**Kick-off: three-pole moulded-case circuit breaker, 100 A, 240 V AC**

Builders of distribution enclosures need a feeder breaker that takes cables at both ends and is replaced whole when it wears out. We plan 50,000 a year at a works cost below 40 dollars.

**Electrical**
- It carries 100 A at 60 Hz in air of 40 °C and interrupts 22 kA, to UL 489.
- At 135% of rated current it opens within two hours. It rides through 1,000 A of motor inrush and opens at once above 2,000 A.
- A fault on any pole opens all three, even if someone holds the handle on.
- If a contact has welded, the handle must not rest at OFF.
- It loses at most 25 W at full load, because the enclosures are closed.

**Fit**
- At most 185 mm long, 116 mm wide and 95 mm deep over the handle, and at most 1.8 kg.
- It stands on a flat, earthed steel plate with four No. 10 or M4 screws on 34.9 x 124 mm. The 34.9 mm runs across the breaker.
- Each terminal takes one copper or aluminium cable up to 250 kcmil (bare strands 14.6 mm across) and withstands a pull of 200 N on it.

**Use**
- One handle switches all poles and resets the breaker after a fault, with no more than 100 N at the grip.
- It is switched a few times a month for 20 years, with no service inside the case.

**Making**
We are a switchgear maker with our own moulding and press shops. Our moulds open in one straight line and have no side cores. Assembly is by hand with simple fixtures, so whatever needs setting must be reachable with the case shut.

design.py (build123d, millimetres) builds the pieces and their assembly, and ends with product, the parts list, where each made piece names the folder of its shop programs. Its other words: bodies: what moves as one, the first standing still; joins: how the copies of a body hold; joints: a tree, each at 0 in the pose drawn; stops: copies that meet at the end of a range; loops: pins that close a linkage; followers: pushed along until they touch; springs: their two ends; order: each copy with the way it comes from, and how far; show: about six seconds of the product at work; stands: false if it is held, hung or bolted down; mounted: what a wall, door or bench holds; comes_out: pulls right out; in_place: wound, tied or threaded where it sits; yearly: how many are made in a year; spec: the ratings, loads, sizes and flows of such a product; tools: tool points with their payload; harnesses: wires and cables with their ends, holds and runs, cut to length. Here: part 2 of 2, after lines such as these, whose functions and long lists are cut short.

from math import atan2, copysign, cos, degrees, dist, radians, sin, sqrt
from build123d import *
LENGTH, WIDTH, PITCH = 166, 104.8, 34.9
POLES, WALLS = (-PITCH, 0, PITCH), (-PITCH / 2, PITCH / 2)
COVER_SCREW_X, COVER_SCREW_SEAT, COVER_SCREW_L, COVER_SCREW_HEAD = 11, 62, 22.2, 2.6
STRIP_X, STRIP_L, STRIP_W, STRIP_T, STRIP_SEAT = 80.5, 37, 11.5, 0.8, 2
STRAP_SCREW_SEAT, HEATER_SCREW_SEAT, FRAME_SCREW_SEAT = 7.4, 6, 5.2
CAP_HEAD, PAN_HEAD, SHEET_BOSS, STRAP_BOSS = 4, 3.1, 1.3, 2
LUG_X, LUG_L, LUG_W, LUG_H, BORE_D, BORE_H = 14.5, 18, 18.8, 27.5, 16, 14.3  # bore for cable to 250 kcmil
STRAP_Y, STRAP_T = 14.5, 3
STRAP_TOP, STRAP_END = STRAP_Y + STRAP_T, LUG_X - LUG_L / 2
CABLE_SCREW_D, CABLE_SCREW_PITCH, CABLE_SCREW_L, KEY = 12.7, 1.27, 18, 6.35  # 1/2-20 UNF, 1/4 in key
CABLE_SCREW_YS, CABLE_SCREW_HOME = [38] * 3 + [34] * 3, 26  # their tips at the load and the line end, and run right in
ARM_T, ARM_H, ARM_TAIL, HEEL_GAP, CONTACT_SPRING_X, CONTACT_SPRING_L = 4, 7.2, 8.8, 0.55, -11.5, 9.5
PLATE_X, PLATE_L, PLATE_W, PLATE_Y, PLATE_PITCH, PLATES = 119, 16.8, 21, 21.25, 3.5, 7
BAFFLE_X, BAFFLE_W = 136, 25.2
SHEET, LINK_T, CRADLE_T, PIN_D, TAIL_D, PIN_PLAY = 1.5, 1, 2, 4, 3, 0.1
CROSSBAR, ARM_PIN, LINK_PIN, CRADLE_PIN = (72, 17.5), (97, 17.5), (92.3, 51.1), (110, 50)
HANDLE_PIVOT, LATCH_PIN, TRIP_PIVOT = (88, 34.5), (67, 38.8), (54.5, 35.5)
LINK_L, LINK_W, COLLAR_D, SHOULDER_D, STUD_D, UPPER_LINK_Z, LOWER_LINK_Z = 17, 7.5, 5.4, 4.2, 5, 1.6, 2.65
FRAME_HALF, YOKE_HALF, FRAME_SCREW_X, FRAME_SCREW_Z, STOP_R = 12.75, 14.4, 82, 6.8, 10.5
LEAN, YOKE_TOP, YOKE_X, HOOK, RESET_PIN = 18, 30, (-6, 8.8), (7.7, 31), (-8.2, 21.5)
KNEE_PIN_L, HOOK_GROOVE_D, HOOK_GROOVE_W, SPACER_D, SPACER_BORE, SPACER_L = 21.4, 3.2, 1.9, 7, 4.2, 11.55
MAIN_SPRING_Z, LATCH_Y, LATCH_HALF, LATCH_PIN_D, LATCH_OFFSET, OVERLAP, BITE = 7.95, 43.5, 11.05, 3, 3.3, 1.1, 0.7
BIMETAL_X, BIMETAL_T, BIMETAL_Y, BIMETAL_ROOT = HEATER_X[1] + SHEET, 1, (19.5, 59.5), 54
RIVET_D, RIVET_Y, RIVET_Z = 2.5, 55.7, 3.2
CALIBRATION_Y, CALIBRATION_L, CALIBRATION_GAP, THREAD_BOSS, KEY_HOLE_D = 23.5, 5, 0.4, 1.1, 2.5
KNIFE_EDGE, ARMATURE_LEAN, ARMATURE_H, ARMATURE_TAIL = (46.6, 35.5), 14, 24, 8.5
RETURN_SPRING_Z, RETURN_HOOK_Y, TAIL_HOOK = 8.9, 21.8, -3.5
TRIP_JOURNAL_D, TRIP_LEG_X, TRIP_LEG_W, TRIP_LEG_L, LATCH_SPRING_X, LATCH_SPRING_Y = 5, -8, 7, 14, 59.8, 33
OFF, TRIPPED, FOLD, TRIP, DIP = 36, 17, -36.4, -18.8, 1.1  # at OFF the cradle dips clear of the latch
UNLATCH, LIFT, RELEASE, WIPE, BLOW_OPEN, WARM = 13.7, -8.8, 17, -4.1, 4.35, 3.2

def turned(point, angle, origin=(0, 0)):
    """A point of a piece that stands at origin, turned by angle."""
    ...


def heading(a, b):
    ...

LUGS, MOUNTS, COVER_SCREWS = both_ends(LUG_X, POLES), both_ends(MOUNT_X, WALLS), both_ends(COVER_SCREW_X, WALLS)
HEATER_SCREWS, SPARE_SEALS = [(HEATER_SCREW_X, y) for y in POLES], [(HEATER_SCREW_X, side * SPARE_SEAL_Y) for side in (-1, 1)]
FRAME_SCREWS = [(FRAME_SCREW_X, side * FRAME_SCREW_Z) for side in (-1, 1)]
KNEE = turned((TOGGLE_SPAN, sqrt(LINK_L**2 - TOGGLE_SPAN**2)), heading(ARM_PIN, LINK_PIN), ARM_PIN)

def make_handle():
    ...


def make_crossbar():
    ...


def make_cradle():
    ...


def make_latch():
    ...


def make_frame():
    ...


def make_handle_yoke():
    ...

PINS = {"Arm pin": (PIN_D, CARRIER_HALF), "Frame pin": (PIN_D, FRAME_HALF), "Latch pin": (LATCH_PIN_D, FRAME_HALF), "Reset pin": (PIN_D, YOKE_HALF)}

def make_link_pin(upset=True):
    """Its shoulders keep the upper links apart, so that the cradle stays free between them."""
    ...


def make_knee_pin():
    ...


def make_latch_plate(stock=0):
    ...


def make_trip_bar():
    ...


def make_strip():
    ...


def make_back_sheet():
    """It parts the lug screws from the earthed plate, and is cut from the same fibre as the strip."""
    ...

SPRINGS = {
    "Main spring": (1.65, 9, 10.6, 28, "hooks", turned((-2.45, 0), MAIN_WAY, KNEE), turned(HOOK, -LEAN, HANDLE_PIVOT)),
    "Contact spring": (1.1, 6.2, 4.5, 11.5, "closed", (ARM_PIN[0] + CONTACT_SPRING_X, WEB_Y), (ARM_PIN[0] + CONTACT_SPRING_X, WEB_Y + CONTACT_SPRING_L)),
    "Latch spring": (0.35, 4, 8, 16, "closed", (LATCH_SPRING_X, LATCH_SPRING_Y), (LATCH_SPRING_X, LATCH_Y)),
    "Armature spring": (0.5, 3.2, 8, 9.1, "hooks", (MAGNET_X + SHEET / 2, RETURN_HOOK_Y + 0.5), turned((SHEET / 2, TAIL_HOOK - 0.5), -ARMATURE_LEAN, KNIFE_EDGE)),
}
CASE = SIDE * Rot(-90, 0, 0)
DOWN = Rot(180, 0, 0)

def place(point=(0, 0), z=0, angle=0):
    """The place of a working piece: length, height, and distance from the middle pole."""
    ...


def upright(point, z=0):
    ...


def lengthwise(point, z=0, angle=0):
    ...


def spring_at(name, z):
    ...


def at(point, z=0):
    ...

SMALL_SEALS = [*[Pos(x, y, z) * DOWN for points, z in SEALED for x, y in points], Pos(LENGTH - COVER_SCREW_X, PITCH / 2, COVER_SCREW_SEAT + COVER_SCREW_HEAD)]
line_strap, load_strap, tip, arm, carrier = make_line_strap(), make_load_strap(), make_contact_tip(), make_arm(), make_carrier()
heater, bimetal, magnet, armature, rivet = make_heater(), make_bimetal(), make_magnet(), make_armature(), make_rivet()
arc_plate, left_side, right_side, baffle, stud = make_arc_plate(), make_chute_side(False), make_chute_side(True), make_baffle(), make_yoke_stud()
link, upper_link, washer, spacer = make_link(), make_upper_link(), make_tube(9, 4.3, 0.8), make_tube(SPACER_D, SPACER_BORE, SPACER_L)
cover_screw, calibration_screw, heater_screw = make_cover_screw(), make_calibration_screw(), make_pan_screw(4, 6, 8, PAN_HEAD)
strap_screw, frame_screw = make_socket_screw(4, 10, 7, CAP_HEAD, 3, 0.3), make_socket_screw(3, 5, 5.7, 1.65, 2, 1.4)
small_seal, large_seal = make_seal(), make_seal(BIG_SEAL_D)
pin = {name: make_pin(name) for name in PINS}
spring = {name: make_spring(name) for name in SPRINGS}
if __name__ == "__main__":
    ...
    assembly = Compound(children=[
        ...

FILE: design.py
        *[place(CROSSBAR, z) * carrier for z in POLES],  # Carrier
        lengthwise(CROSSBAR, 0, 45) * make_crossbar(),  # Crossbar-1
        *[place(ARM_PIN, side * LOWER_LINK_Z, heading(ARM_PIN, KNEE)) * link for side in (-1, 1)],  # Lower link
        *[place(KNEE, side * UPPER_LINK_Z, heading(KNEE, LINK_PIN)) * upper_link for side in (-1, 1)],  # Upper link
        place(KNEE) * make_knee_pin(),  # Knee pin-1
        place(LINK_PIN) * make_link_pin(),  # Link pin-1
        place(CRADLE_PIN) * make_cradle(),  # Cradle-1
        *[place(CRADLE_PIN, side * (FRAME_HALF + CRADLE_T / 2) / 2 - SPACER_L / 2) * spacer for side in (-1, 1)],  # Cradle spacer
        place() * make_frame(),  # Frame-1
        place(CRADLE_PIN) * pin["Frame pin"],  # Frame pin-1
        place(LATCH_PIN) * pin["Latch pin"],  # Latch pin-1
        *[upright((x, FRAME_SCREW_SEAT), z) * DOWN * frame_screw for x, z in FRAME_SCREWS],  # Frame screw
        *[place(HANDLE_PIVOT) * Rot(flip, 0, 0) * Pos(0, 0, FRAME_HALF + SHEET) * stud for flip in (0, 180)],  # Yoke stud
        place(HANDLE_PIVOT, 0, -LEAN) * make_handle_yoke(),  # Handle yoke-1
        place(turned(RESET_PIN, -LEAN, HANDLE_PIVOT)) * pin["Reset pin"],  # Reset pin-1
        place(HANDLE_PIVOT, 0, -LEAN) * make_handle(),  # Handle-1
        *[spring_at("Main spring", side * MAIN_SPRING_Z) * spring["Main spring"] for side in (-1, 1)],  # Main spring
        place(LATCH_PIN) * make_latch(),  # Latch-1
        spring_at("Latch spring", 0) * spring["Latch spring"],  # Latch spring-1
        upright(TRIP_PIVOT) * make_trip_bar(),  # Trip bar-1
        upright(TRIP_PIVOT) * make_latch_plate(),  # Latch plate-1
        *[upright((0, STRAP_Y), z) * load_strap for z in POLES],  # Load strap
        *[place(z=z) * heater for z in POLES],  # Heater
        *[place(z=z) * bimetal for z in POLES],  # Bimetal
        *[lengthwise((TRIP_PIVOT[0] + TRIP_LEG_X - CALIBRATION_GAP - CALIBRATION_L, CALIBRATION_Y), z, 180) * calibration_screw for z in POLES],  # Calibration screw
        *[place(z=z) * magnet for z in POLES],  # Magnet
        *[lengthwise((BIMETAL_X + BIMETAL_T, RIVET_Y), z + side * RIVET_Z) * rivet for z in POLES for side in (-1, 1)],  # Rivet
        *[upright((x, HEATER_SCREW_SEAT), z) * DOWN * heater_screw for x, z in HEATER_SCREWS],  # Heater screw
        *[place(KNIFE_EDGE, z, -ARMATURE_LEAN) * armature for z in POLES],  # Armature
        *[spring_at("Armature spring", z + RETURN_SPRING_Z) * spring["Armature spring"] for z in POLES],  # Armature spring
        *[upright((PLATE_X, PLATE_Y + i * PLATE_PITCH), z) * Rot(180 * i, 0, 0) * arc_plate for z in POLES for i in range(PLATES)],  # Arc plate
        *[place(z=z - (PLATE_W + SHEET) / 2) * left_side for z in POLES],  # Left chute side
        *[place(z=z + (PLATE_W + SHEET) / 2) * right_side for z in POLES],  # Right chute side
        *[lengthwise((BAFFLE_X, STRAP_TOP), z) * baffle for z in POLES],  # Vent baffle
        CASE * Pos(STRIP_X, 0, STRIP_SEAT) * make_strip(),  # Insulating strip-1
        CASE * make_back_sheet(),  # Back sheet-1
        *[CASE * spot * small_seal for spot in SMALL_SEALS],  # Small seal
        *[CASE * Pos(x, y, HEATER_SCREW_SEAT - PAN_HEAD) * DOWN * large_seal for x, y in HEATER_SCREWS],  # Large seal
    ])


def copies(name, *numbers):
    return [f"{name}-{n}" for n in numbers]


def made(folder, material, finish, **more):
    return {"folder": folder, "material": material, "finish": finish, **more}


def hinge(name, on, moves, point, z=0, **more):
    return {"name": name, "type": "hinge", "on": on, "moves": moves, "at": at(point, z), "axis": [0, 0, 1], **more}


def put(names, way, travel, **more):
    return {"put": names, "from": way, "travel": travel, **more}


def spring_ends(name, number, z, first, second):
    *_, a, b = SPRINGS[name]
    return {"copy": f"{name}-{number}", "from": [first, at(a, z)], "to": [second, at(b, z)]}


FRONT, REAR, LINE, LOAD, UP, UNDER = [-1, 0, 0], [1, 0, 0], [0, 1, 0], [0, -1, 0], [0, 0, 1], [0, 0, -1]
THREE, SIX = (1, 2, 3), range(1, 7)
BLACK, ZINC, STEEL, RIVET_STEEL = "#1d2025 plastic", "zinc steel", "steel DC01", "cold-heading steel C10C"
HARD, STRONG, BOLT_STEEL = "case-hardening steel 16MnCr5", "structural steel S355", "bolt steel 23MnB4"


def chute_plates(n):
    return copies("Arc plate", *range(PLATES * (n - 1) + 1, PLATES * n + 1))


def chute(n):
    return {"group": f"chute {n}", "steps": [{"put": [f"Left chute side-{n}"]}, put(chute_plates(n), UP, 30), put([f"Right chute side-{n}"], UP, 10)]}


def trip_unit(n):
    return {"group": f"trip unit {n}", "steps": [
        {"put": [f"Heater-{n}"]}, put([f"Load strap-{n}"], LOAD, 15), put([f"Magnet-{n}"], REAR, 55), put([f"Bimetal-{n}"], LINE, 20),
        put(copies("Rivet", 2 * n - 1, 2 * n), LINE, 20), put([f"Calibration screw-{n}"], LINE, 12),
        put([f"Armature-{n}"], leaning(ARMATURE_LEAN), 40), put([f"Armature spring-{n}"], UP, 10)]}


def tipped(name, holder, tip, way, n):
    return {"group": f"tipped {name} {n}", "steps": [{"put": [f"{holder}-{n}"]}, put([f"{tip}-{n}"], way, 10)]}


def outer_pole(n):
    return {"group": f"pole {n}", "steps": [{"put": [f"Carrier-{n}"]}, put([f"Contact spring-{n}"], FRONT, 20), put([f"@tipped arm {n}"], FRONT, 25),
                                            put(copies("Arm washer", n, n + 1), FRONT, 25), put([f"Arm pin-{n}"], UP, 15)]}


def braid(n, z, side):
    """One of the two pigtails between a pole's heater and its arm. Both ends are welded on the bench, before other pieces are in the way."""
    return {"name": f"Braid {n}{'a' if side < 0 else 'b'}", "after": f"@trip unit {n}",
            "ends": {"heater": {"on": f"Heater-{n}", "by": "weld", "after": f"Load strap-{n}", "at": at((BIMETAL_X, 15), z + side * 4), "out": [0, 1, side * 0.15]},
                     "arm": {"on": f"Contact arm-{n}", "by": "weld", "after": f"Contact arm-{n}", "at": at((86, 23.6), z + side * ARM_T / 2), "out": [-0.2, -0.65, side * 0.7]}},
            "runs": [["heater", 49, at((70, 27), z + side * 8), "arm"]],
            "wires": [[f"L{n}", "heater.1", "arm.1", "10 mm2 PTFE flex brown", 50]]}


RESET = [(19, -16.1, 0), (19, -16.1, -5.5), (22.5, -12, -13.4), (26.5, -7.7, -21.2), (31, -3.3, -28.8), (OFF, DIP, FOLD)]  # handle, cradle, toggle
LATCHED_OPEN = -34.5  # the toggle, folded, with the cradle on the latch


def pose(seconds, handle, cradle, toggle, more=()):
    return {"move": {"handle": handle, "cradle": cradle, "toggle": toggle, **dict(more)}, "seconds": seconds}


def leaning(angle):
    return [-cos(radians(angle)), sin(radians(angle)), 0]


product = {
    "name": "Three-pole moulded-case circuit breaker, 100 A, 240 V",
    "yearly": 50000,
    "pieces": {
        "Base": made("base", "BMC", BLACK),
        "Cover": made("cover", "BMC", BLACK),
        "Handle": made("handle", "BMC", BLACK),
        "Crossbar": made("crossbar", "long-glass epoxy", "#7a2f24 plastic"),
        "Trip bar": made("trip_bar", "BMC", "#7a2f24 plastic"),
        "Lug": made("lug", "aluminium 6061-T6", "tin"),
        "Cable screw": made("cable_screw", BOLT_STEEL, "yellow zinc steel",
                            threads=[{"male": True, "d": CABLE_SCREW_D, "pitch": CABLE_SCREW_PITCH, "from": [0, 0, 0], "to": [0, 0, CABLE_SCREW_L]}]),
        "Line strap": made("line_strap", "copper ETP", "silver"),
        "Load strap": made("load_strap", "copper ETP", "silver"),
        "Fixed contact": made("contact_tip", "silver contact AgSnO2", "silver"),
        "Moving contact": made("contact_tip", "silver contact AgSnO2", "silver"),
        "Contact arm": made("contact_arm", "copper ETP", "copper"),
        "Carrier": made("carrier", STEEL, ZINC, set=True),
        "Lower link": made("link", "steel C45", ZINC),
        "Upper link": made("upper_link", "steel C45", ZINC),
        "Cradle": made("cradle", HARD, "blackened steel"),
        "Latch": made("latch", STEEL, "blackened steel"),
        "Latch plate": made("latch_plate", HARD, "blackened steel"),
        "Frame": made("frame", STRONG, ZINC),
        "Handle yoke": made("handle_yoke", STRONG, ZINC),
        **{name: made(name.lower().replace(" ", "_"), RIVET_STEEL, ZINC, set=True) for name in (*PINS, "Link pin")},
        "Yoke stud": made("yoke_stud", RIVET_STEEL, ZINC),
        "Cradle spacer": made("cradle_spacer", RIVET_STEEL, ZINC),
        "Knee pin": made("knee_pin", BOLT_STEEL, ZINC),
        **{name: made(name.lower().replace(" ", "_"), "spring steel", "spring steel") for name in SPRINGS},
        "Heater": made("heater", "brass C260", "silver"),
        "Bimetal": made("bimetal", "bimetal strip steel", "stainless steel",
                        threads=[{"male": False, "d": 3, "pitch": 0.5, "from": [BIMETAL_X, CALIBRATION_Y, 0], "to": [BIMETAL_X + BIMETAL_T + THREAD_BOSS, CALIBRATION_Y, 0]}]),
        "Magnet": made("magnet", STEEL, ZINC),  # soft steel, which the pole's current magnetises
        "Armature": made("armature", STEEL, ZINC),
        "Arc plate": made("arc_plate", STEEL, ZINC, set=True),
        "Left chute side": made("left_chute_side", "vulcanised fibre", "#5a5650 plastic"),
        "Right chute side": made("right_chute_side", "vulcanised fibre", "#5a5650 plastic"),
        "Vent baffle": made("vent_baffle", "vulcanised fibre", "#5a5650 plastic"),
        "Insulating strip": made("insulating_strip", "vulcanised fibre", "#c4c3b8 plastic"),
        "Back sheet": made("back_sheet", "vulcanised fibre", "#c4c3b8 plastic"),
        "Small seal": made("small_seal", "cast epoxy", "#16171a plastic"),
        "Large seal": made("large_seal", "cast epoxy", "#16171a plastic"),
        "Cover screw": {"bought": "slotted round head thread-cutting screw No. 6 x 7/8", "material": "steel", "finish": "yellow zinc steel",
                        "threads": [{"male": True, "d": 3.5, "pitch": -1.27, "from": [0, 0, 0], "to": [0, 0, -COVER_SCREW_L]}]},
        "Lug screw": {"bought": "ISO7045 M5x10"},
        "Lock washer": {"bought": "spring lock washer M5, DIN 127 B, 5.1 x 9.2 x 1.2", "material": ZINC, "finish": ZINC, "grams": 0.4},
        "Strap screw": {"bought": "ISO4762 M4x10"},  # tightened to 1 N m in the copper, and locked by its seal
        "Heater screw": {"bought": "ISO7045 M4x6"},
        "Frame screw": {"bought": "ISO7380 M3x5"},
        "Calibration screw": {"bought": "ISO4026 M3x5"},
        "Rivet": {"bought": "RIVET 2.5x4"},
        "Arm washer": {"bought": "ISO7089 M4"},
    },
    "bodies": {
        "case": ["Base-1"],
        "handle": ["Handle yoke-1", "Handle-1", "Reset pin-1"],
        "cradle": ["Cradle-1"],
        "upper links": [*copies("Upper link", 1, 2), "Link pin-1", "Knee pin-1"],  # the knee pin is free to turn in the links
        "lower links": copies("Lower link", 1, 2),
        "crossbar": ["Crossbar-1", *copies("Carrier", *THREE), *copies("Arm pin", *THREE), *copies("Arm washer", 1, 2, 3, 4)],
        "latch": ["Latch-1"],
        "trip bar": ["Trip bar-1", "Latch plate-1"],
        **{f"arm {n}": [f"Contact arm-{n}", f"Moving contact-{n}"] for n in THREE},
        **{f"armature {n}": [f"Armature-{n}"] for n in THREE},
        **{f"bimetal {n}": [f"Bimetal-{n}", f"Calibration screw-{n}"] for n in THREE},
        **{f"cable screw {n}": [f"Cable screw-{n}"] for n in SIX},
    },
    "joins": [
        # the tips are brazed between electrodes, which heat the joint alone, not in a furnace
        *[[f"{tip}-{n}", f"{holder}-{n}", "braze"] for n in THREE for tip, holder in (("Fixed contact", "Line strap"), ("Moving contact", "Contact arm"))],
        *[[f"Heater-{n}", f"Load strap-{n}", "weld"] for n in THREE],  # a resistance-welded lap
        *[[f"Calibration screw-{n}", f"Bimetal-{n}", "glue"] for n in THREE],  # locked with lacquer once set
        *[[f"Carrier-{n}", "Crossbar-1", "crimp"] for n in THREE],
        *[[f"Arm pin-{n}", f"Carrier-{n}", "stake"] for n in THREE],
        *[[name, "Frame-1", "stake"] for name in ("Frame pin-1", "Latch pin-1")],
        *[[name, "Frame-1", "weld"] for name in copies("Yoke stud", 1, 2)],  # projection welds
        *[["Link pin-1", link, "stake"] for link in copies("Upper link", 1, 2)],
        ["Reset pin-1", "Handle yoke-1", "stake"],
        ["Trip bar-1", "Latch plate-1", "overmould"],
        *[[plate, f"{hand} chute side-{n}", "stake"] for n in THREE for plate in chute_plates(n) for hand in ("Left", "Right")],
        *[[name, "Base-1", "glue"] for name in ("Insulating strip-1", "Back sheet-1", *copies("Small seal", *range(1, len(SMALL_SEALS))), *copies("Large seal", *THREE))],
        [f"Small seal-{len(SMALL_SEALS)}", "Cover-1", "glue"],
    ],
    "joints": [
        hinge("handle", "case", "handle", HANDLE_PIVOT, range=[0, OFF], after={"cradle": DIP, "toggle": FOLD}),
        hinge("trip bar", "case", "trip bar", TRIP_PIVOT, range=[0, RELEASE]),
        hinge("latch", "case", "latch", LATCH_PIN, range=[LIFT, UNLATCH], after={"trip bar": RELEASE, "handle": OFF, "cradle": DIP, "toggle": FOLD}),
        hinge("cradle", "case", "cradle", CRADLE_PIN, range=[TRIP, DIP], after={"trip bar": RELEASE, "latch": UNLATCH, "toggle": 0}),
        hinge("toggle", "cradle", "upper links", LINK_PIN, range=[FOLD, 0], after={"handle": OFF, "cradle": DIP}),
        hinge("knee", "upper links", "lower links", KNEE),
        hinge("crossbar", "case", "crossbar", CROSSBAR),
        *[hinge(f"arm {n}", "crossbar", f"arm {n}", ARM_PIN, z, range=[WIPE, BLOW_OPEN]) for n, z in zip(THREE, POLES)],
        # the armatures rock on knife edges
        *[hinge(f"armature {n}", "case", f"armature {n}", KNIFE_EDGE, z, range=[0, ARMATURE_LEAN], after={"trip bar": RELEASE}) for n, z in zip(THREE, POLES)],
        *[hinge(f"bimetal {n}", "case", f"bimetal {n}", (BIMETAL_X + BIMETAL_T / 2, BIMETAL_ROOT), z, range=[0, WARM], after={"trip bar": RELEASE},
                flexes=f"Bimetal-{n}", holds_by="load") for n, z in zip(THREE, POLES)],  # heat bends it along its whole length
        *[{"name": f"cable screw {n}", "type": "screw", "on": "case", "moves": f"cable screw {n}", "at": at((x, y), z), "axis": REAR,
           "pitch": CABLE_SCREW_PITCH, "range": [round(360 * (y - end) / CABLE_SCREW_PITCH) for end in (STRAP_TOP + LUG_H + 0.6, CABLE_SCREW_HOME)], "comes_out": True}
          for n, (x, z), y in zip(SIX, LUGS, CABLE_SCREW_YS)],
    ],
    "loops": [{"between": ["lower links", "crossbar"], "at": at(ARM_PIN), "axis": [0, 0, 1]}],
    "followers": [{"joint": f"arm {n}", "between": [f"Moving contact-{n}", f"Fixed contact-{n}"], "toward": -1} for n in THREE],
    "stops": [
        {"joint": "handle", "at": 0, "between": ["Reset pin-1", "Frame-1"]},
        {"joint": "handle", "at": OFF, "between": ["Reset pin-1", "Frame-1"]},
        {"joint": "toggle", "at": 0, "between": ["Knee pin-1", "Cradle-1"]},
        {"joint": "toggle", "at": FOLD, "between": ["Contact arm-2", "Cradle-1"]},
        {"joint": "trip bar", "at": 0, "between": ["Latch plate-1", "Frame-1"]},
        *[{"joint": f"armature {n}", "at": end, "between": [f"Armature-{n}", f"Magnet-{n}"]} for n in THREE for end in (0, ARMATURE_LEAN)],
    ],
    "springs": [
        *[spring_ends("Main spring", n, side * MAIN_SPRING_Z, "upper links", "handle") for n, side in ((1, -1), (2, 1))],
        *[spring_ends("Contact spring", n, z, "crossbar", f"arm {n}") for n, z in zip(THREE, POLES)],
        *[spring_ends("Armature spring", n, z + RETURN_SPRING_Z, "case", f"armature {n}") for n, z in zip(THREE, POLES)],
        spring_ends("Latch spring", 1, 0, "trip bar", "latch"),
    ],
    "harnesses": [braid(n, z, side) for n, z in zip(THREE, POLES) for side in (-1, 1)],
    "order": [
        *[tipped("strap", "Line strap", "Fixed contact", FRONT, n) for n in THREE],
        *[tipped("arm", "Contact arm", "Moving contact", REAR, n) for n in THREE],
        *[group(n) for group in (trip_unit, chute) for n in THREE],
        outer_pole(1), outer_pole(3),
        {"group": "toggle", "steps": [{"put": ["Cradle-1"]}, put(["Link pin-1"], UP, 10), put(["Upper link-1"], UNDER, 10), put(["Knee pin-1"], UP, 20),
                                      put(["Upper link-2"], UP, 15), put(["Lower link-1"], UNDER, 15), put(["Lower link-2"], UP, 15)]},
        {"group": "pole 2", "steps": [{"put": ["Carrier-2"]}, put(["Contact spring-2"], FRONT, 20), put(["@tipped arm 2"], FRONT, 25),
                                      put(["@toggle"], FRONT, 25), put(["Arm pin-2"], UP, 15)]},
        {"group": "trip bar", "steps": [{"put": ["Latch plate-1"]}, put(["Trip bar-1"], REAR, 10), put(["Latch spring-1"], FRONT, 15)]},
        {"group": "mechanism", "steps": [
            {"put": ["Frame-1"]}, put(["Yoke stud-1"], UP, 6), put(["Yoke stud-2"], UNDER, 6), put(["@pole 2"], FRONT, 55),
            put(["Crossbar-1"], UP, 60), put(["@pole 1"], UNDER, 20), put(["@pole 3"], UP, 20),
            put(copies("Cradle spacer", 1, 2), FRONT, 25), put(["Frame pin-1"], UP, 30), put(["Latch-1"], LOAD, 25), put(["Latch pin-1"], UP, 30),
            put(copies("Main spring", 1, 2), FRONT, 35), put(["Handle yoke-1"], leaning(LEAN), 40), put(["Reset pin-1"], UP, 35),
            put(["@trip bar"], LOAD, 20), *[put([f"@trip unit {n}"], LOAD, 20) for n in THREE]]},  # the trip units hang on their braids, in a fixture
        {"put": ["Base-1"]},
        *[put([f"@tipped strap {n}"], FRONT, 45) for n in THREE],
        put(copies("Strap screw", *THREE), REAR, 20),
        put(["@mechanism"], FRONT, 60), put(copies("Frame screw", 1, 2), REAR, 15),
        put(copies("Strap screw", *range(4, 10)), REAR, 20), put(copies("Heater screw", *THREE), REAR, 15),
        *[put([f"@chute {n}"], FRONT, 55) for n in THREE],
        put(copies("Vent baffle", *THREE), FRONT, 40),
        {"group": "cover", "steps": [{"put": ["Cover-1"]}, put(["Handle-1"], leaning(LEAN + 180), 35)]},
        put(["@cover"], FRONT, 70), put(copies("Cover screw", 1, 2, 3, 4), FRONT, 35),
        put(copies("Lug", 1, 2, 3), LOAD, 30), put(copies("Lug", 4, 5, 6), LINE, 30),
        put(copies("Lock washer", *SIX), REAR, 20), put(copies("Lug screw", *SIX), REAR, 30), put(copies("Cable screw", *SIX), FRONT, 35),
        {"put": [*copies("Small seal", *range(1, len(SMALL_SEALS) + 1)), *copies("Large seal", *THREE)], "in_place": "poured"},
        put(["Insulating strip-1"], REAR, 10),
        put(["Back sheet-1"], REAR, 10),
    ],
    "show": [
        pose(0.5, 25, 0, 0), pose(0.15, 31, 0, LATCHED_OPEN), pose(0.1, OFF, DIP, FOLD), pose(0.3, OFF, DIP, FOLD),  # switched off
        pose(0.1, 31, 0, LATCHED_OPEN), pose(0.5, 9, 0, LATCHED_OPEN), pose(0.15, 0, 0, 0), pose(0.3, 0, 0, 0),  # switched on
        pose(0.4, 0, 0, 0, {"armature 2": ARMATURE_LEAN, "trip bar": RELEASE}), pose(0.2, 0, 0, 0, {"latch": UNLATCH}),  # a short circuit
        pose(0.2, 0, TRIP, 0), pose(0.3, TRIPPED, TRIP, 0, {"armature 2": 0}), pose(0.4, TRIPPED, TRIP, 0),
        *[pose(0.15, *step) for step in RESET],
        pose(0.2, OFF, DIP, FOLD, {"latch": 0}), pose(0.2, OFF, DIP, FOLD, {"trip bar": 0}),
        pose(0.1, 31, 0, LATCHED_OPEN), pose(0.5, 9, 0, LATCHED_OPEN), pose(0.15, 0, 0, 0),
    ],
    "spec": {
        "size": [LENGTH, WIDTH, None], "grams": 1610, "volts": 240, "amps": 100, "hz": 60, "ka": 22, "watts_lost": 21,
        "hot": {name: 110 for name in copies("Heater", *THREE)},  # at 100 A in air of 40 C
        "mates": [["Base-1", "mounting holes 34.9 x 124"], *[[lug, "cable bore 16"] for lug in copies("Lug", *SIX)]],
        "swap": {"pull": FRONT, "grip": "Cover-1", "live": False, "tools": True},
        "loads": [{"joint": "handle", "newtons": 100}],
    },
    "stands": False,
    "mounted": ["Base-1"],
}
